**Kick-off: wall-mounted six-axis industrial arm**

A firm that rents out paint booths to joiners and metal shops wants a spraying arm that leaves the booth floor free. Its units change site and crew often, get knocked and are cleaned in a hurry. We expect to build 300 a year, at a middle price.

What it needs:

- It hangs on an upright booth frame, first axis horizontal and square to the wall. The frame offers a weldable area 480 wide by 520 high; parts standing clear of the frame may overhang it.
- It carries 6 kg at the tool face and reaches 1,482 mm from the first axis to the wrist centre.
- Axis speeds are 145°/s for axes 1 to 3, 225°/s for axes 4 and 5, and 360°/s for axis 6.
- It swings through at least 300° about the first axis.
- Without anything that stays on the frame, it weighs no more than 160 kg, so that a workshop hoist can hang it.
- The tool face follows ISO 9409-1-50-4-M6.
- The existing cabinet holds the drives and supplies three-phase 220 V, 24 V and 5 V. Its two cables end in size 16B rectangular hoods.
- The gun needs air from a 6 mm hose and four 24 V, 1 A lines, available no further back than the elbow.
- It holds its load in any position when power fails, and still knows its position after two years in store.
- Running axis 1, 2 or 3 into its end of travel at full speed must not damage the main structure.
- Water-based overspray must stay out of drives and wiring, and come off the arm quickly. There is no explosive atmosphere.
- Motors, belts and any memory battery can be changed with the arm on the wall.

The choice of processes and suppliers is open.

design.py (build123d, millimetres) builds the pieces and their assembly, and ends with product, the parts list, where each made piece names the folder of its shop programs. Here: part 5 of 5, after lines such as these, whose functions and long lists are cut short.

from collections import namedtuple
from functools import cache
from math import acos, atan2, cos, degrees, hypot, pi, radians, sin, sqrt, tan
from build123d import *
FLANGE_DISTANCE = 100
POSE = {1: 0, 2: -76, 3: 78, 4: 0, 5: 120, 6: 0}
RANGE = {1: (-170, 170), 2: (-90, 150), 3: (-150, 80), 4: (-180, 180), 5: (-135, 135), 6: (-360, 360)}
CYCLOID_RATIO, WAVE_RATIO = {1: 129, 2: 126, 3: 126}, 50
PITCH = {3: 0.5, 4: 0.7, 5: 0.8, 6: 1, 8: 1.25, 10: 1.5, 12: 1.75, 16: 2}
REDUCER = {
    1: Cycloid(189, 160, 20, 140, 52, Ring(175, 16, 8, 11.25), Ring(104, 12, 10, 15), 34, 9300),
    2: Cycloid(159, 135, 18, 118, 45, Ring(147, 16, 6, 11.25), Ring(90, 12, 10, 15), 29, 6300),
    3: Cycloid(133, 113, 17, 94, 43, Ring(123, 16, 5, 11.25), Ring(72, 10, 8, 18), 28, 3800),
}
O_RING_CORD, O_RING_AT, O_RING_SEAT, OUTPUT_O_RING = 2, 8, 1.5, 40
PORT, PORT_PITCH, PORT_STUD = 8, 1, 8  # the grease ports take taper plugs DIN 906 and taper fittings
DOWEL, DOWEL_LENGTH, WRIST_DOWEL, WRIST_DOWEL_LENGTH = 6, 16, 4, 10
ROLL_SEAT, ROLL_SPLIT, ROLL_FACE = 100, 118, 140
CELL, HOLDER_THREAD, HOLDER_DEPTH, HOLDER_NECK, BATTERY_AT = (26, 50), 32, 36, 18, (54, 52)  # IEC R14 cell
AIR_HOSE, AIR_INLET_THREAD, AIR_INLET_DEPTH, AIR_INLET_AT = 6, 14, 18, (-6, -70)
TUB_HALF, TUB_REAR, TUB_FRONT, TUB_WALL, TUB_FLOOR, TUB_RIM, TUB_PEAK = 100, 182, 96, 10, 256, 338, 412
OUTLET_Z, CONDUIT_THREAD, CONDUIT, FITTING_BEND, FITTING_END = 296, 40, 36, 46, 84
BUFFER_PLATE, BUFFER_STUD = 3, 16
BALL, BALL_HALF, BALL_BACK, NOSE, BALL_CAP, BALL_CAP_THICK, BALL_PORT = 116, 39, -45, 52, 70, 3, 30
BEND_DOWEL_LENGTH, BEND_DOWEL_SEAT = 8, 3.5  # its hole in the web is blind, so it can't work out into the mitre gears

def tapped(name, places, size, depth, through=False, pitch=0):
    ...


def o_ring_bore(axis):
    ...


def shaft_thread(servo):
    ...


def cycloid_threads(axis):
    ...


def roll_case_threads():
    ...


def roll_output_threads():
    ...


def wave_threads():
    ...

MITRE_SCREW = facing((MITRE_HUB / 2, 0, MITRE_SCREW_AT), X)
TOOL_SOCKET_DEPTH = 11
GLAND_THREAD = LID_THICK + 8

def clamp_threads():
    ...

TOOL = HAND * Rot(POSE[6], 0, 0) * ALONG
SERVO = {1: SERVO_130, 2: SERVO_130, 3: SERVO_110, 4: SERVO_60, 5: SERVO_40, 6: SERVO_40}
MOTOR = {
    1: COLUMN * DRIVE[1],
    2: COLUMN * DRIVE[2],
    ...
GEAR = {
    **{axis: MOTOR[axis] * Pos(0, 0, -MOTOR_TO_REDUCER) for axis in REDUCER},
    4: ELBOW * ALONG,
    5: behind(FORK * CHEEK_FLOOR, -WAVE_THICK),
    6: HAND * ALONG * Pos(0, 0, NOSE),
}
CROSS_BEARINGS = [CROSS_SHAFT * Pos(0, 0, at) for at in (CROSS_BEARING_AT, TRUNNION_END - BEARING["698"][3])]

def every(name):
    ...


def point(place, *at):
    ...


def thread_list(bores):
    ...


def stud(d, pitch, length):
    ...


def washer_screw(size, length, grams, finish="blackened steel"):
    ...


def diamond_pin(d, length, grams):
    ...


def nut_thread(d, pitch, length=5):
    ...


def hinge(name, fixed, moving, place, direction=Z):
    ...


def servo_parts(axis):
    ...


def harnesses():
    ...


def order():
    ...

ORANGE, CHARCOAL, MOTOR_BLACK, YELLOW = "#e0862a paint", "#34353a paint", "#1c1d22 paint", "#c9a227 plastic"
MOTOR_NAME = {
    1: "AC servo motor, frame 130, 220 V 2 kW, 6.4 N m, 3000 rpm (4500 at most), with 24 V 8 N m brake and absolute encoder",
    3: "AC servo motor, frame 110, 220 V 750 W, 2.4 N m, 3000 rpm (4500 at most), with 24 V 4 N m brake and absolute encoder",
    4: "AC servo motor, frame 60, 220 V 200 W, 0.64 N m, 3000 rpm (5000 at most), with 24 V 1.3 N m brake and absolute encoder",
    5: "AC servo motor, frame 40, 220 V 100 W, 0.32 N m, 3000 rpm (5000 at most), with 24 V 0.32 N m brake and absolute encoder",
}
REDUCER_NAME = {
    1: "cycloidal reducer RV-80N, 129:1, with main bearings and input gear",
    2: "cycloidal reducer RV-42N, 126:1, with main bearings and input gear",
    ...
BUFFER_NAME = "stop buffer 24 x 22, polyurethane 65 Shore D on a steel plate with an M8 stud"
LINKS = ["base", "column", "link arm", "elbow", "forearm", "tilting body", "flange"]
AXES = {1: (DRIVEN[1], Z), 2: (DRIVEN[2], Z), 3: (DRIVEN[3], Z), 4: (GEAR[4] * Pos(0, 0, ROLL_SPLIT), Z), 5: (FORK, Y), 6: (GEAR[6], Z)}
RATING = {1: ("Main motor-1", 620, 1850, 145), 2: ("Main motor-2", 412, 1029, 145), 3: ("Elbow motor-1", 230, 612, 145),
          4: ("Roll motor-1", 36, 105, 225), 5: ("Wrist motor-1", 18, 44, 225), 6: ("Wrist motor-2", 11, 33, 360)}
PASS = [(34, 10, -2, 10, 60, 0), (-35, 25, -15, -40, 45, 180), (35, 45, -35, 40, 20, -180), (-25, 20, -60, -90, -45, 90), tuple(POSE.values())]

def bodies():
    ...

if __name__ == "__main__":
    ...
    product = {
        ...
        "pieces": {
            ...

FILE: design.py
            "Stop pad": {"bought": "polyurethane pad 32 x 20 x 14, 65 Shore D", "material": "TPU", "finish": YELLOW, "grams": 11},
            "Stop block screw": {"bought": "ISO4762 M8x20"},
            "Zero pointer": {"folder": "zero_pointer", "material": "steel DC01", "finish": "zinc steel"},
            "Pointer screw": {"bought": "ISO7380 M5x10"},
            "V-ring": {"bought": "V-ring lip seal V-275L", "material": "rubber NBR", "finish": "black rubber", "grams": 30},
            "Connector gasket": {"folder": "connector_gasket", "material": "rubber NBR", "finish": "black rubber"},
            "Connector plate": {"folder": "connector_plate", "material": "mild steel S235", "finish": CHARCOAL},
            "Connector plate screw": {"bought": "ISO4762 M5x12"},
            "Power socket": {"bought": "heavy-duty bulkhead socket 16B, 40 male crimp contacts 16 A 500 V and a leading PE contact", "material": "aluminium", "finish": "grey paint", "grams": 260},
            "Signal socket": {"bought": "heavy-duty bulkhead socket 16B, 40 female crimp contacts 10 A 250 V", "material": "aluminium", "finish": "grey paint", "grams": 240},
            "Socket screw": {"bought": "ISO4762 M4x8"},
            "Encoder board": {"folder": "encoder_board", "material": "FR4", "finish": "green plastic"},
            "Board spacer": {"bought": "spacer sleeve 3.2 x 6 x 8", "material": "brass", "finish": "brass", "grams": 1.4},
            "Board screw": {"bought": "ISO4762 M3x14"},
            "Battery": {"bought": "primary encoder battery ER26500, 3.6 V 8.5 Ah", "material": "steel", "finish": "blue plastic", "grams": 52},
            "Battery holder": {"bought": "panel holder for a C cell, M32, IP67, with screw cap and lead", "material": "PA6", "finish": "grey plastic", "grams": 22, "threads": stud(HOLDER_THREAD, 1.5, 14) + stud(HOLDER_THREAD, 1.5, -HOLDER_NECK)},
            "Battery cap": {"bought": "screw cap M32 of the cell holder", "material": "PA6", "finish": "black plastic", "grams": 8, "threads": nut_thread(HOLDER_THREAD, 1.5, -7)},
            "Holder nut": {"bought": "locknut M32x1.5", "material": "brass", "finish": "steel", "grams": 13, "threads": nut_thread(HOLDER_THREAD, 1.5)},
            "Air inlet": {"bought": "push-in bulkhead union M14x1 for 6 mm hose", "material": "brass", "finish": "steel", "grams": 30, "threads": stud(AIR_INLET_THREAD, 1, AIR_INLET_DEPTH)},
            "Air inlet nut": {"bought": "locknut M14x1", "material": "brass", "finish": "steel", "grams": 4, "threads": nut_thread(AIR_INLET_THREAD, 1)},
            "Earth bar": {"bought": "earth bar, 11 screw terminals to 6 mm2", "material": "brass", "finish": "brass", "grams": 52},
            "Earth washer": {"bought": "serrated lock washer DIN 6798 A 5.3", "material": "steel", "finish": "zinc steel", "grams": 0.3},
            "Earth screw": {"bought": "ISO4762 M5x8"},
            "Plate earth washer": {"bought": "serrated lock washer DIN 6798 A 4.3", "material": "steel", "finish": "zinc steel", "grams": 0.15},
            "Plate earth screw": {"bought": "ISO4762 M4x12"},
            "Arm earth washer": {"bought": "serrated lock washer DIN 6798 A 4.3", "material": "steel", "finish": "zinc steel", "grams": 0.15},
            "Arm earth screw": {"bought": "ISO4762 M4x8"},
            "Cable bracket": {"folder": "cable_bracket", "material": "steel DC01", "finish": "zinc steel"},
            "Bracket screw": {"bought": "ISO4762 M5x10"},
            "Reducer 1 case": {"bought": REDUCER_NAME[1], "material": "steel", "finish": "blackened steel", "grams": 0.35 * REDUCER[1].grams},
            "Reducer 1 output": {"bought": REDUCER_NAME[1], "material": "steel", "finish": "steel", "grams": 0.65 * REDUCER[1].grams, "threads": thread_list([cycloid_threads(1)])},
            "Reducer 1 input gear": {"bought": REDUCER_NAME[1], "material": "steel", "finish": "steel", "grams": 290},
            "Reducer 1 O-ring": {"bought": f"ORING {o_ring_bore(1)}x{O_RING_CORD}"},
            "Reducer 1 case screw": {"bought": "ISO4762 M8x35"},
            "Reducer 1 output screw": {"bought": "ISO4762 M10x35"},
            "Reducer 2 case": {"bought": REDUCER_NAME[2], "material": "steel", "finish": "blackened steel", "grams": 0.35 * REDUCER[2].grams},
            "Reducer 2 output": {"bought": REDUCER_NAME[2], "material": "steel", "finish": "steel", "grams": 0.65 * REDUCER[2].grams, "threads": thread_list([cycloid_threads(2)])},
            "Reducer 2 input gear": {"bought": REDUCER_NAME[2], "material": "steel", "finish": "steel", "grams": 290},
            "Reducer 2 O-ring": {"bought": f"ORING {o_ring_bore(2)}x{O_RING_CORD}"},
            "Reducer 2 case screw": {"bought": "ISO4762 M6x30"},
            "Shoulder pressure ring": {"folder": "shoulder_pressure_ring", "material": "steel C45", "finish": "blackened steel"},
            "Reducer 2 output screw": {"bought": "ISO4762 M10x40"},
            "Reducer 3 case": {"bought": REDUCER_NAME[3], "material": "steel", "finish": "blackened steel", "grams": 0.35 * REDUCER[3].grams},
            "Reducer 3 output": {"bought": REDUCER_NAME[3], "material": "steel", "finish": "steel", "grams": 0.65 * REDUCER[3].grams, "threads": thread_list([cycloid_threads(3)])},
            "Reducer 3 input gear": {"bought": REDUCER_NAME[3], "material": "steel", "finish": "steel", "grams": 290},
            "Reducer 3 O-ring": {"bought": f"ORING {o_ring_bore(3)}x{O_RING_CORD}"},
            "Reducer 3 case screw": {"bought": "ISO4762 M5x30"},
            "Elbow pressure ring": {"folder": "elbow_pressure_ring", "material": "steel C45", "finish": "blackened steel"},
            "Reducer 3 output screw": {"bought": "ISO4762 M8x35"},
            "Output dowel": diamond_pin(DOWEL, DOWEL_LENGTH, 3),
            "Output O-ring": {"bought": f"ORING {OUTPUT_O_RING}x{O_RING_CORD}"},
            "Shaft seal": {"bought": "radial shaft seal DIN 3760 A 35x50x8", "material": "rubber NBR", "finish": "black rubber", "grams": 14},
            "Main motor stator": {"bought": MOTOR_NAME[1], "material": "aluminium", "finish": MOTOR_BLACK, "grams": 0.7 * SERVO[1].grams},
            "Main motor brake": {"bought": MOTOR_NAME[1], "material": "steel", "finish": "blackened steel", "grams": 0.13 * SERVO[1].grams},
            "Main motor encoder": {"bought": MOTOR_NAME[1], "material": "PA6", "finish": "black plastic", "grams": 0.02 * SERVO[1].grams},
            "Main motor rotor": {"bought": MOTOR_NAME[1], "material": "steel", "finish": "steel", "grams": 0.15 * SERVO[1].grams, "threads": thread_list([shaft_thread(SERVO[1])])},
            "Elbow motor stator": {"bought": MOTOR_NAME[3], "material": "aluminium", "finish": MOTOR_BLACK, "grams": 0.7 * SERVO[3].grams},
            "Elbow motor brake": {"bought": MOTOR_NAME[3], "material": "steel", "finish": "blackened steel", "grams": 0.13 * SERVO[3].grams},
            "Elbow motor encoder": {"bought": MOTOR_NAME[3], "material": "PA6", "finish": "black plastic", "grams": 0.02 * SERVO[3].grams},
            "Elbow motor rotor": {"bought": MOTOR_NAME[3], "material": "steel", "finish": "steel", "grams": 0.15 * SERVO[3].grams, "threads": thread_list([shaft_thread(SERVO[3])])},
            "Roll motor stator": {"bought": MOTOR_NAME[4], "material": "aluminium", "finish": MOTOR_BLACK, "grams": 0.7 * SERVO[4].grams},
            "Roll motor brake": {"bought": MOTOR_NAME[4], "material": "steel", "finish": "blackened steel", "grams": 0.13 * SERVO[4].grams},
            "Roll motor encoder": {"bought": MOTOR_NAME[4], "material": "PA6", "finish": "black plastic", "grams": 0.02 * SERVO[4].grams},
            "Roll motor rotor": {"bought": MOTOR_NAME[4], "material": "steel", "finish": "steel", "grams": 0.15 * SERVO[4].grams},
            "Wrist motor stator": {"bought": MOTOR_NAME[5], "material": "aluminium", "finish": MOTOR_BLACK, "grams": 0.7 * SERVO[5].grams},
            "Wrist motor brake": {"bought": MOTOR_NAME[5], "material": "steel", "finish": "blackened steel", "grams": 0.13 * SERVO[5].grams},
            "Wrist motor encoder": {"bought": MOTOR_NAME[5], "material": "PA6", "finish": "black plastic", "grams": 0.02 * SERVO[5].grams},
            "Wrist motor rotor": {"bought": MOTOR_NAME[5], "material": "steel", "finish": "steel", "grams": 0.15 * SERVO[5].grams},
            "Shaft key": {"bought": "parallel key DIN 6885 A 6x6x32", "material": "steel", "finish": "steel", "grams": 9},
            "Sealing washer": {"bought": "bonded sealing washer M6, 6.7 x 11 x 1", "material": "steel", "finish": "zinc steel", "grams": 0.4},
            "Input gear screw": {"bought": "ISO4762 M6x30"},
            "Motor 1 screw": {"bought": "ISO4762 M8x25"},
            "Motor 2 screw": {"bought": "ISO4762 M8x25"},
            "Motor 3 screw": {"bought": "ISO4762 M8x25"},
            "Column": {"folder": "column", "material": "ductile iron", "finish": ORANGE},
            "Column cover": {"folder": "column_cover", "material": "steel DC01", "finish": ORANGE},
            "Column cover screw": {"bought": "ISO7380 M4x10"},
            "Stop buffer": {"bought": BUFFER_NAME, "material": "TPU", "finish": YELLOW, "grams": 9},
            "Buffer stud": {"bought": BUFFER_NAME, "material": "steel", "finish": "blackened steel", "grams": 16, "threads": stud(8, PITCH[8], BUFFER_STUD)},
            "Stop pin": {"folder": "stop_pin", "material": "alloy steel 42CrMo4", "finish": "blackened steel"},
            "Stop cap": {"bought": "polyurethane buffer cap 28 x 33 for an 18 pin, 95 Shore A", "material": "TPU", "finish": YELLOW, "grams": 15},
            "Side plug": {"bought": "ISO4026 M8x10"},
            "Stop dog": {"folder": "stop_dog", "material": "alloy steel 42CrMo4", "finish": "blackened steel"},
            "Grease plug": {"bought": "hexagon socket taper plug M8x1, to DIN 906", "material": "steel", "finish": "blackened steel", "grams": 2, "threads": stud(PORT, PORT_PITCH, PORT_STUD)},
            "Grease fitting": {"bought": "push-in straight fitting M8x1 taper for 6 mm hose", "material": "brass", "finish": "steel", "grams": 13, "threads": stud(PORT, PORT_PITCH, PORT_STUD)},
            "Hub plug": {"bought": "flange-head screw plug M5 with sealing ring", "material": "steel", "finish": "zinc steel", "grams": 3, "threads": stud(5, PITCH[5], 5)},
            "Blanking plug": {"bought": "flange-head screw plug M5 with sealing ring", "material": "steel", "finish": "zinc steel", "grams": 3, "threads": stud(5, PITCH[5], 5)},
            "Box screw": {"bought": "ISO7380 M4x6"},
            "Riser grommet": {"bought": "split cable grommet 36 x 20", "material": "rubber NBR", "finish": "black rubber", "grams": 12},
            "Motor grommet": {"bought": "split cable grommet 32 x 13", "material": "rubber NBR", "finish": "black rubber", "grams": 10},
            "Wrist grommet": {"bought": "split cable grommet 40 x 9", "material": "rubber NBR", "finish": "black rubber", "grams": 18},
            "Conduit washer": {"bought": "washer for cable glands M40", "material": "steel", "finish": "zinc steel", "grams": 16},
            "Conduit elbow": {"bought": "conduit fitting 90 degree bend, M40x1.5, for 36 mm conduit", "material": "PA6", "finish": "black plastic", "grams": 90, "threads": stud(CONDUIT_THREAD, 1.5, TUB_WALL + 10)},
            "Conduit gland": {"bought": "conduit fitting straight, M40x1.5, for 36 mm conduit", "material": "PA6", "finish": "black plastic", "grams": 30, "threads": stud(CONDUIT_THREAD, 1.5, GLAND_THREAD)},
            "Gland seal": {"bought": "split sealing insert 32 x 15 for a conduit fitting", "material": "rubber NBR", "finish": "black rubber", "grams": 10},
            "Conduit locknut": {"bought": "locknut for cable glands M40x1.5", "material": "brass", "finish": "steel", "grams": 24, "threads": nut_thread(CONDUIT_THREAD, 1.5)},
            "Tie mount": {"bought": "screw-on cable tie saddle 24 x 16", "material": "PA6", "finish": "black plastic", "grams": 3},
            "Tie mount screw": {"bought": "ISO7380 M5x12"},
            "Conduit support": {"folder": "conduit_support", "material": "steel DC01", "finish": "blackened steel"},
            "Support screw": {"bought": "ISO7380 M5x12"},
            "Conduit clamp": {"bought": "conduit clamp with hinged lid and two M5 inserts, for 36 mm conduit", "material": "PA6", "finish": "black plastic", "grams": 14, "threads": thread_list([clamp_threads()])},
            "Clamp screw": {"bought": "ISO7380 M5x8"},
            "Link arm": {"folder": "link_arm", "material": "aluminium A356", "finish": ORANGE},
            "Blanking screw": {"bought": "ISO7380 M5x8"},
            "Link film": {"bought": "stretch film 250 wide", "material": "LDPE", "finish": "clear", "grams": 20, "flexible": True},
            "Elbow housing": {"folder": "elbow_housing", "material": "aluminium A356", "finish": ORANGE},
            "Elbow cap gasket": {"folder": "elbow_cap_gasket", "material": "rubber NBR", "finish": "black rubber"},
            "Elbow cap": {"folder": "elbow_cap", "material": "aluminium 6061-T6", "finish": ORANGE},
            "Elbow cap screw": {"bought": "ISO4762 M4x16"},
            "Lid gasket": {"folder": "lid_gasket", "material": "rubber NBR", "finish": "black rubber"},
            "Cable box lid": {"folder": "cable_box_lid", "material": "mild steel S235", "finish": "zinc steel"},
            "Lid screw": {"bought": "ISO7380 M4x12"},
            "Air regulator": {"bought": "miniature air regulator with its inlet in an M10 stud", "material": "aluminium", "finish": "aluminium", "grams": 130, "threads": stud(10, PITCH[10], 10)},
            "Regulator knob": {"bought": "miniature air regulator with its inlet in an M10 stud", "material": "PA6", "finish": "black plastic", "grams": 15},
            "Air elbow": {"bought": "push-in stem elbow for 6 mm hose", "material": "PA6", "finish": "black plastic", "grams": 3},
            "Tool socket": {"bought": "panel socket M8, 4 poles 30 V 4 A, IP67, with M10 thread", "material": "brass", "finish": "steel", "grams": 10, "threads": stud(10, PITCH[10], TOOL_SOCKET_DEPTH)},
            "Tie post": {"bought": "hexagon standoff M6 x 100 with stud", "material": "steel", "finish": "zinc steel", "grams": 68, "threads": stud(6, PITCH[6], 10)},
            "Plug plate": {"folder": "plug_plate", "material": "steel DC01", "finish": "zinc steel"},
            "Plug plate screw": {"bought": "ISO7380 M4x8"},
            "Roll motor plate": {"folder": "roll_motor_plate", "material": "aluminium 6061-T6", "finish": ORANGE},
            "Roll plate screw": washer_screw(5, 20, 4.8),
            "Motor 4 screw": {"bought": "ISO4762 M5x14"},
            "Reducer 4 case": {"bought": REDUCER_NAME[4], "material": "steel", "finish": "steel", "grams": 560, "threads": thread_list(roll_case_threads())},
            "Reducer 4 output": {"bought": REDUCER_NAME[4], "material": "steel", "finish": "steel", "grams": 980, "threads": thread_list(roll_output_threads())},
            "Reducer 4 wave generator": {"bought": REDUCER_NAME[4], "material": "steel", "finish": "steel", "grams": 360},
            "Reducer 4 case screw": washer_screw(4, 16, 2.5),
            "Roll pulley": {"folder": "roll_pulley", "material": "aluminium 6061-T6", "finish": "aluminium"},
            "Roll pulley screw": {"bought": "ISO4026 M3x5"},
            "Roll motor key": {"bought": "parallel key DIN 6885 A 5x5x14", "material": "steel", "finish": "steel", "grams": 2.5},
            "Wrist pulley key": {"bought": "parallel key DIN 6885 A 3x3x8", "material": "steel", "finish": "steel", "grams": 0.5},
            "Wave generator key": {"bought": "parallel key DIN 6885 A 3x3x8", "material": "steel", "finish": "steel", "grams": 0.5},
            "Roll motor pulley": {"folder": "roll_motor_pulley", "material": "aluminium 6061-T6", "finish": "aluminium"},
            "Roll motor pulley screw": {"bought": "ISO4026 M4x5"},
            "Bend pulley": {"folder": "bend_pulley", "material": "aluminium 6061-T6", "finish": "aluminium"},
            "Bend pulley screw": {"bought": "ISO10642 M3x8"},
            "Wrist pulley": {"folder": "wrist_pulley", "material": "aluminium 6061-T6", "finish": "aluminium"},
            "Wrist pulley screw": {"bought": "ISO4026 M3x4"},
            "Roll pulley ring": {"folder": "roll_pulley_ring", "material": "aluminium 6061-T6", "finish": "aluminium"},
            "Wrist pulley ring": {"folder": "wrist_pulley_ring", "material": "aluminium 6061-T6", "finish": "aluminium"},
            "Roll belt": {"bought": "toothed belt HTD 355-5M-9", "material": "rubber CR", "finish": "black rubber", "grams": 12},
            "Bend belt": {"bought": "toothed belt HTD 375-5M-9", "material": "rubber CR", "finish": "black rubber", "grams": 13},
            "Flange belt": {"bought": "toothed belt HTD 350-5M-9", "material": "rubber CR", "finish": "black rubber", "grams": 12},
            "Guide tube": {"folder": "guide_tube", "material": "acetal (POM)", "finish": "white plastic"},
            "Guide tube screw": {"bought": "ISO4762 M3x10"},
            "Forearm tube": {"folder": "forearm_tube", "material": "aluminium A356", "finish": ORANGE},
            "Forearm screw": washer_screw(4, 25, 3.2, "zinc steel"),
            "Forearm film": {"bought": "stretch film 280 wide", "material": "LDPE", "finish": "clear", "grams": 20, "flexible": True},
            "Wrist fork": {"folder": "wrist_fork", "material": "aluminium A356", "finish": ORANGE},
            "Wrist screw": {"bought": "ISO4762 M5x30"},
            "Wrist dowel": diamond_pin(WRIST_DOWEL, WRIST_DOWEL_LENGTH, 0.8),
            "Bend dowel": diamond_pin(WRIST_DOWEL, BEND_DOWEL_LENGTH, 0.6),
            "Fork blanking screw": {"bought": "ISO7380 M4x8", "finish": "zinc steel"},
            "Wrist gasket": {"folder": "wrist_gasket", "material": "rubber NBR", "finish": "black rubber"},
            "Wrist cover": {"folder": "wrist_cover", "material": "aluminium A356", "finish": ORANGE},
            "Left cover screw": {"bought": "ISO4762 M3x10"},
            "Right cover screw": {"bought": "ISO4762 M3x10"},
            "Wrist motor plate": {"folder": "wrist_motor_plate", "material": "mild steel S235", "finish": "zinc steel"},
            "Motor 5 screw": {"bought": "ISO4762 M4x10"},
            "Motor 5 plate screw": washer_screw(4, 12, 2.2),
            "Motor 6 screw": {"bought": "ISO4762 M4x10"},
            "Motor 6 plate screw": washer_screw(4, 12, 2.2),
            "Reducer 5 case": {"bought": REDUCER_NAME[5], "material": "steel", "finish": "blackened steel", "grams": 320},
            "Reducer 5 output": {"bought": REDUCER_NAME[5], "material": "steel", "finish": "steel", "grams": 300, "threads": thread_list(wave_threads())},
            "Reducer 5 wave generator": {"bought": REDUCER_NAME[5], "material": "steel", "finish": "steel", "grams": 60},
            "Reducer 6 case": {"bought": REDUCER_NAME[6], "material": "steel", "finish": "blackened steel", "grams": 320},
            "Reducer 6 output": {"bought": REDUCER_NAME[6], "material": "steel", "finish": "steel", "grams": 300, "threads": thread_list(wave_threads())},
            "Reducer 6 wave generator": {"bought": REDUCER_NAME[6], "material": "steel", "finish": "steel", "grams": 60},
            "End washer": {"bought": "shaft end washer 3.2 x 12 x 1.5", "material": "steel", "finish": "zinc steel", "grams": 1.2},
            "End screw": {"bought": "ISO7380 M3x8"},
            "Bend flange": {"folder": "bend_flange", "material": "steel C45", "finish": "blackened steel"},
            "Bend shaft": {"folder": "bend_shaft", "material": "steel C45", "finish": "blackened steel"},
            "Bend bearing inner": {"bought": "BEARING 6802"},
            "Bend bearing outer": {"bought": "BEARING 6802"},
            "Reducer 5 case screw": {"bought": "ISO7380 M4x16"},
            "Reducer 5 output screw": {"bought": "ISO4762 M4x12"},
            "Reducer 6 case screw": {"bought": "ISO4762 M4x16"},
            "Tilting body": {"folder": "tilting_body", "material": "aluminium 6061-T6", "finish": ORANGE},
            "Gear cap O-ring": {"bought": f"ORING {BALL_PORT}x{O_RING_CORD}"},
            "Gear cap": {"folder": "gear_cap", "material": "aluminium 6061-T6", "finish": ORANGE},
            "Gear cap screw": {"bought": "ISO10642 M3x8"},
            "Trunnion": {"folder": "trunnion", "material": "steel C45", "finish": "blackened steel"},
            "Trunnion screw": {"bought": "ISO4762 M4x10"},
            "Trunnion bearing inner": {"bought": "ball bearing 6808-2RS 40x52x7", "material": "steel", "finish": "steel", "grams": 16},
            "Trunnion bearing outer": {"bought": "ball bearing 6808-2RS 40x52x7", "material": "steel", "finish": "steel", "grams": 16},
            "Cross bearing inner": {"bought": "BEARING 698"},
            "Cross bearing outer": {"bought": "BEARING 698"},
            "Bevel bearing inner": {"bought": "BEARING 6901"},
            "Bevel bearing outer": {"bought": "BEARING 6901"},
            "Cross shaft": {"folder": "cross_shaft", "material": "steel C45", "finish": "blackened steel"},
            "Bevel shaft": {"folder": "bevel_shaft", "material": "steel C45", "finish": "blackened steel"},
            "Bearing spacer": {"folder": "bearing_spacer", "material": "steel C45", "finish": "blackened steel"},
            "Bearing retainer": {"folder": "bearing_retainer", "material": "steel DC01", "finish": "blackened steel"},
            "Retainer screw": {"bought": "ISO10642 M3x8"},
            "Mitre gear": {"bought": "stock mitre gear, module 1, 20 teeth, case-hardened, with keyway", "material": "steel", "finish": "steel", "grams": 19, "threads": thread_list([tapped("set screw", [MITRE_SCREW], 3, 5)])},
            "Mitre gear shim": {"bought": "shim ring DIN 988 6 x 12, 0.5 thick", "material": "steel", "finish": "steel", "grams": 0.3},
            "Mitre gear key": {"bought": "parallel key DIN 6885 A 2x2x6", "material": "steel", "finish": "steel", "grams": 0.2},
            "Mitre gear screw": {"bought": "ISO4026 M3x4"},
            "Tool flange": {"folder": "tool_flange", "material": "alloy steel 42CrMo4", "finish": "blackened steel"},
            "Tool flange screw": {"bought": "ISO4762 M4x14"},
            "Hose clip": {"folder": "hose_clip", "material": "PA12", "finish": "black plastic"},
            "Hose clip screw": {"bought": "ISO7380 M4x12"},
        },
        "bodies": bodies(),
        # Screws go in with threadlocker, earth screws dry, plugs with thread sealant; the cap screws of reducers and stops are of class 12.9, those with a captive washer 10.9.
        "joins": [
            ["Name plate-1", "Base-1", "glue"],
            ["Serial plate-1", "Base-1", "glue"],
            *[[pad, "Stop block-1", "glue"] for pad in every("Stop pad")],
            *[[buffer, plate, "glue"] for buffer, plate in zip(every("Stop buffer"), every("Buffer stud"))],  # bonded by their maker, in the mould
            ["Link film-1", "Link arm-1", "linked"],  # wound on and taped
            ["Forearm film-1", "Forearm tube-1", "linked"],  # wound on and taped
            # The shanks of the diamond pins go in with retaining compound, so that they can't turn.
            # Dowels are m6 in reamed holes: a light drive fit drawn at its nominal size
            *[[dowel, "Wall plate-1", "press"] for dowel in every("Wall dowel")],
            *[[dowel, host, "press"] for dowel, host in zip(every("Output dowel"), ("Base-1", "Link arm-1", "Link arm-1"))],
            *[[dowel, host, "press"] for dowel, host in zip(every("Wrist dowel"), ("Reducer 4 output-1", "Forearm tube-1", "Reducer 6 output-1"))],
            ["Bend dowel-1", "Tilting body-1", "press"],
            *[[seal, host, "press"] for seal, host in zip(every("Shaft seal"), ("Column-1", "Column-1", "Elbow housing-1"))],
            *[[grommet, host, "press"] for grommet, host in zip(every("Motor grommet"), ("Column-1", "Elbow housing-1"))],
            ["Riser grommet-1", "Column-1", "press"],
            ["Wrist grommet-1", "Forearm tube-1", "press"],
            ["Gland seal-1", "Conduit gland-1", "press"],
            ["V-ring-1", "Base-1", "press"],
            ["Stop dog-1", "Column-1", "press"],
            *[[pin, "Elbow housing-1", "press"] for pin in every("Stop pin")],
            *[[cap, pin, "press"] for cap, pin in zip(every("Stop cap"), every("Stop pin"))],
            ["Air elbow-1", "Air regulator-1", "press"],  # the collet of the push-in port grips its stem
            # Flange rings and one ring of each bearing go on with retaining compound, the bearings with a grade that a puller parts; their other rings slide.
            ["Roll pulley ring-1", "Roll motor pulley-1", "glue"],
            *[[flange, wheel, "glue"] for flange, wheel in zip(every("Wrist pulley ring"), every("Wrist pulley"))],
            ["Trunnion bearing outer-1", "Tilting body-1", "glue"],
            *[[inner, "Cross shaft-1", "glue"] for inner in every("Cross bearing inner")],
            *[[inner, "Bevel shaft-1", "glue"] for inner in every("Bevel bearing inner")],
            *[[inner, "Bend shaft-1", "glue"] for inner in every("Bend bearing inner")],
        ],
        # The ranges are the controller's; the stops of axes 1 to 3 are met 0.5 to 2 degrees beyond them.
        "joints": [
            *[{**hinge(f"axis {axis}", LINKS[axis - 1], LINKS[axis], *AXES[axis]), "range": [end - POSE[axis] for end in RANGE[axis]]} for axis in AXES],
            *[hinge(f"motor {axis}", link, f"rotor {axis}", MOTOR[axis]) for axis, link in zip(MOTOR, ("column", "column", "elbow", "elbow", "forearm", "forearm"))],
            hinge("input 4", "elbow", "input 4", GEAR[4] * Pos(0, 0, ROLL_SEAT)),
            hinge("input 5", "forearm", "input 5", GEAR[5]),
            hinge("bevel shaft", "tilting body", "bevel shaft", GEAR[6]),
            # The cross shaft runs in the trunnion of the fork, on axis 5. Its turn is counted from the tilting body, whose gear it drives
            hinge("cross shaft", "tilting body", "cross shaft", CROSS_BEARINGS[0]),
        ],
        "couples": [
            *[{"follows": f"motor {axis}", "drive": f"axis {axis}", "ratio": sense * CYCLOID_RATIO[axis], "between": [f"Reducer {axis} input gear-1", f"Reducer {axis} output-1"], "unit": True}
              for axis, sense in ((1, -1), (2, 1), (3, -1))],
            *[{"follows": shaft, "drive": f"axis {axis}", "ratio": -WAVE_RATIO, "between": [f"Reducer {axis} wave generator-1", f"Reducer {axis} output-1"], "unit": True}
              for axis, shaft in ((4, "input 4"), (5, "input 5"), (6, "bevel shaft"))],
            {"follows": "motor 4", "drive": "input 4", "between": ["Roll motor pulley-1", "Roll pulley-1"], "belt": "Roll belt-1"},
            {"follows": "motor 5", "drive": "input 5", "between": ["Wrist pulley-1", "Bend pulley-1"], "belt": "Bend belt-1"},
            {"follows": "cross shaft", "drive": "bevel shaft", "ratio": -1, "between": every("Mitre gear")},
            # Motor 6 also turns degree for degree with axis 5, which the controller adds
            {"follows": "motor 6", "drive": "cross shaft", "between": ["Wrist pulley-2", "Wrist pulley-3"], "belt": "Flange belt-1"},
        ],
        "drives": [
            {"joint": f"axis {axis}", "by": servo_parts(axis)[:2], "rated": rated, "peak": peak, "speed": speed, "brake": True,
             **({"with": "axis 5"} if axis == 6 else {})}
            for axis, (_, rated, peak, speed) in RATING.items()
        ],
        "tools": [{"on": "Tool flange-1", "at": point(TOOL, 0, 0, FLANGE_DISTANCE), "payload_kg": 6}],
        "carries": [{"on": ["Tool flange-1"], "newtons": 60}],
        "harnesses": harnesses(),
        "order": order(),
        "show": [{"move": {f"axis {axis}": angle - POSE[axis] for axis, angle in zip(POSE, angles)}, "seconds": 1.4} for angles in PASS],
        "stands": False,
        "mounted": ["Wall plate-1"],  # welded to the frame of the booth, which also guards the arm
        "spec": {"grams": 175000, "mates": [["Tool flange-1", "PCD 50"]]},
    }
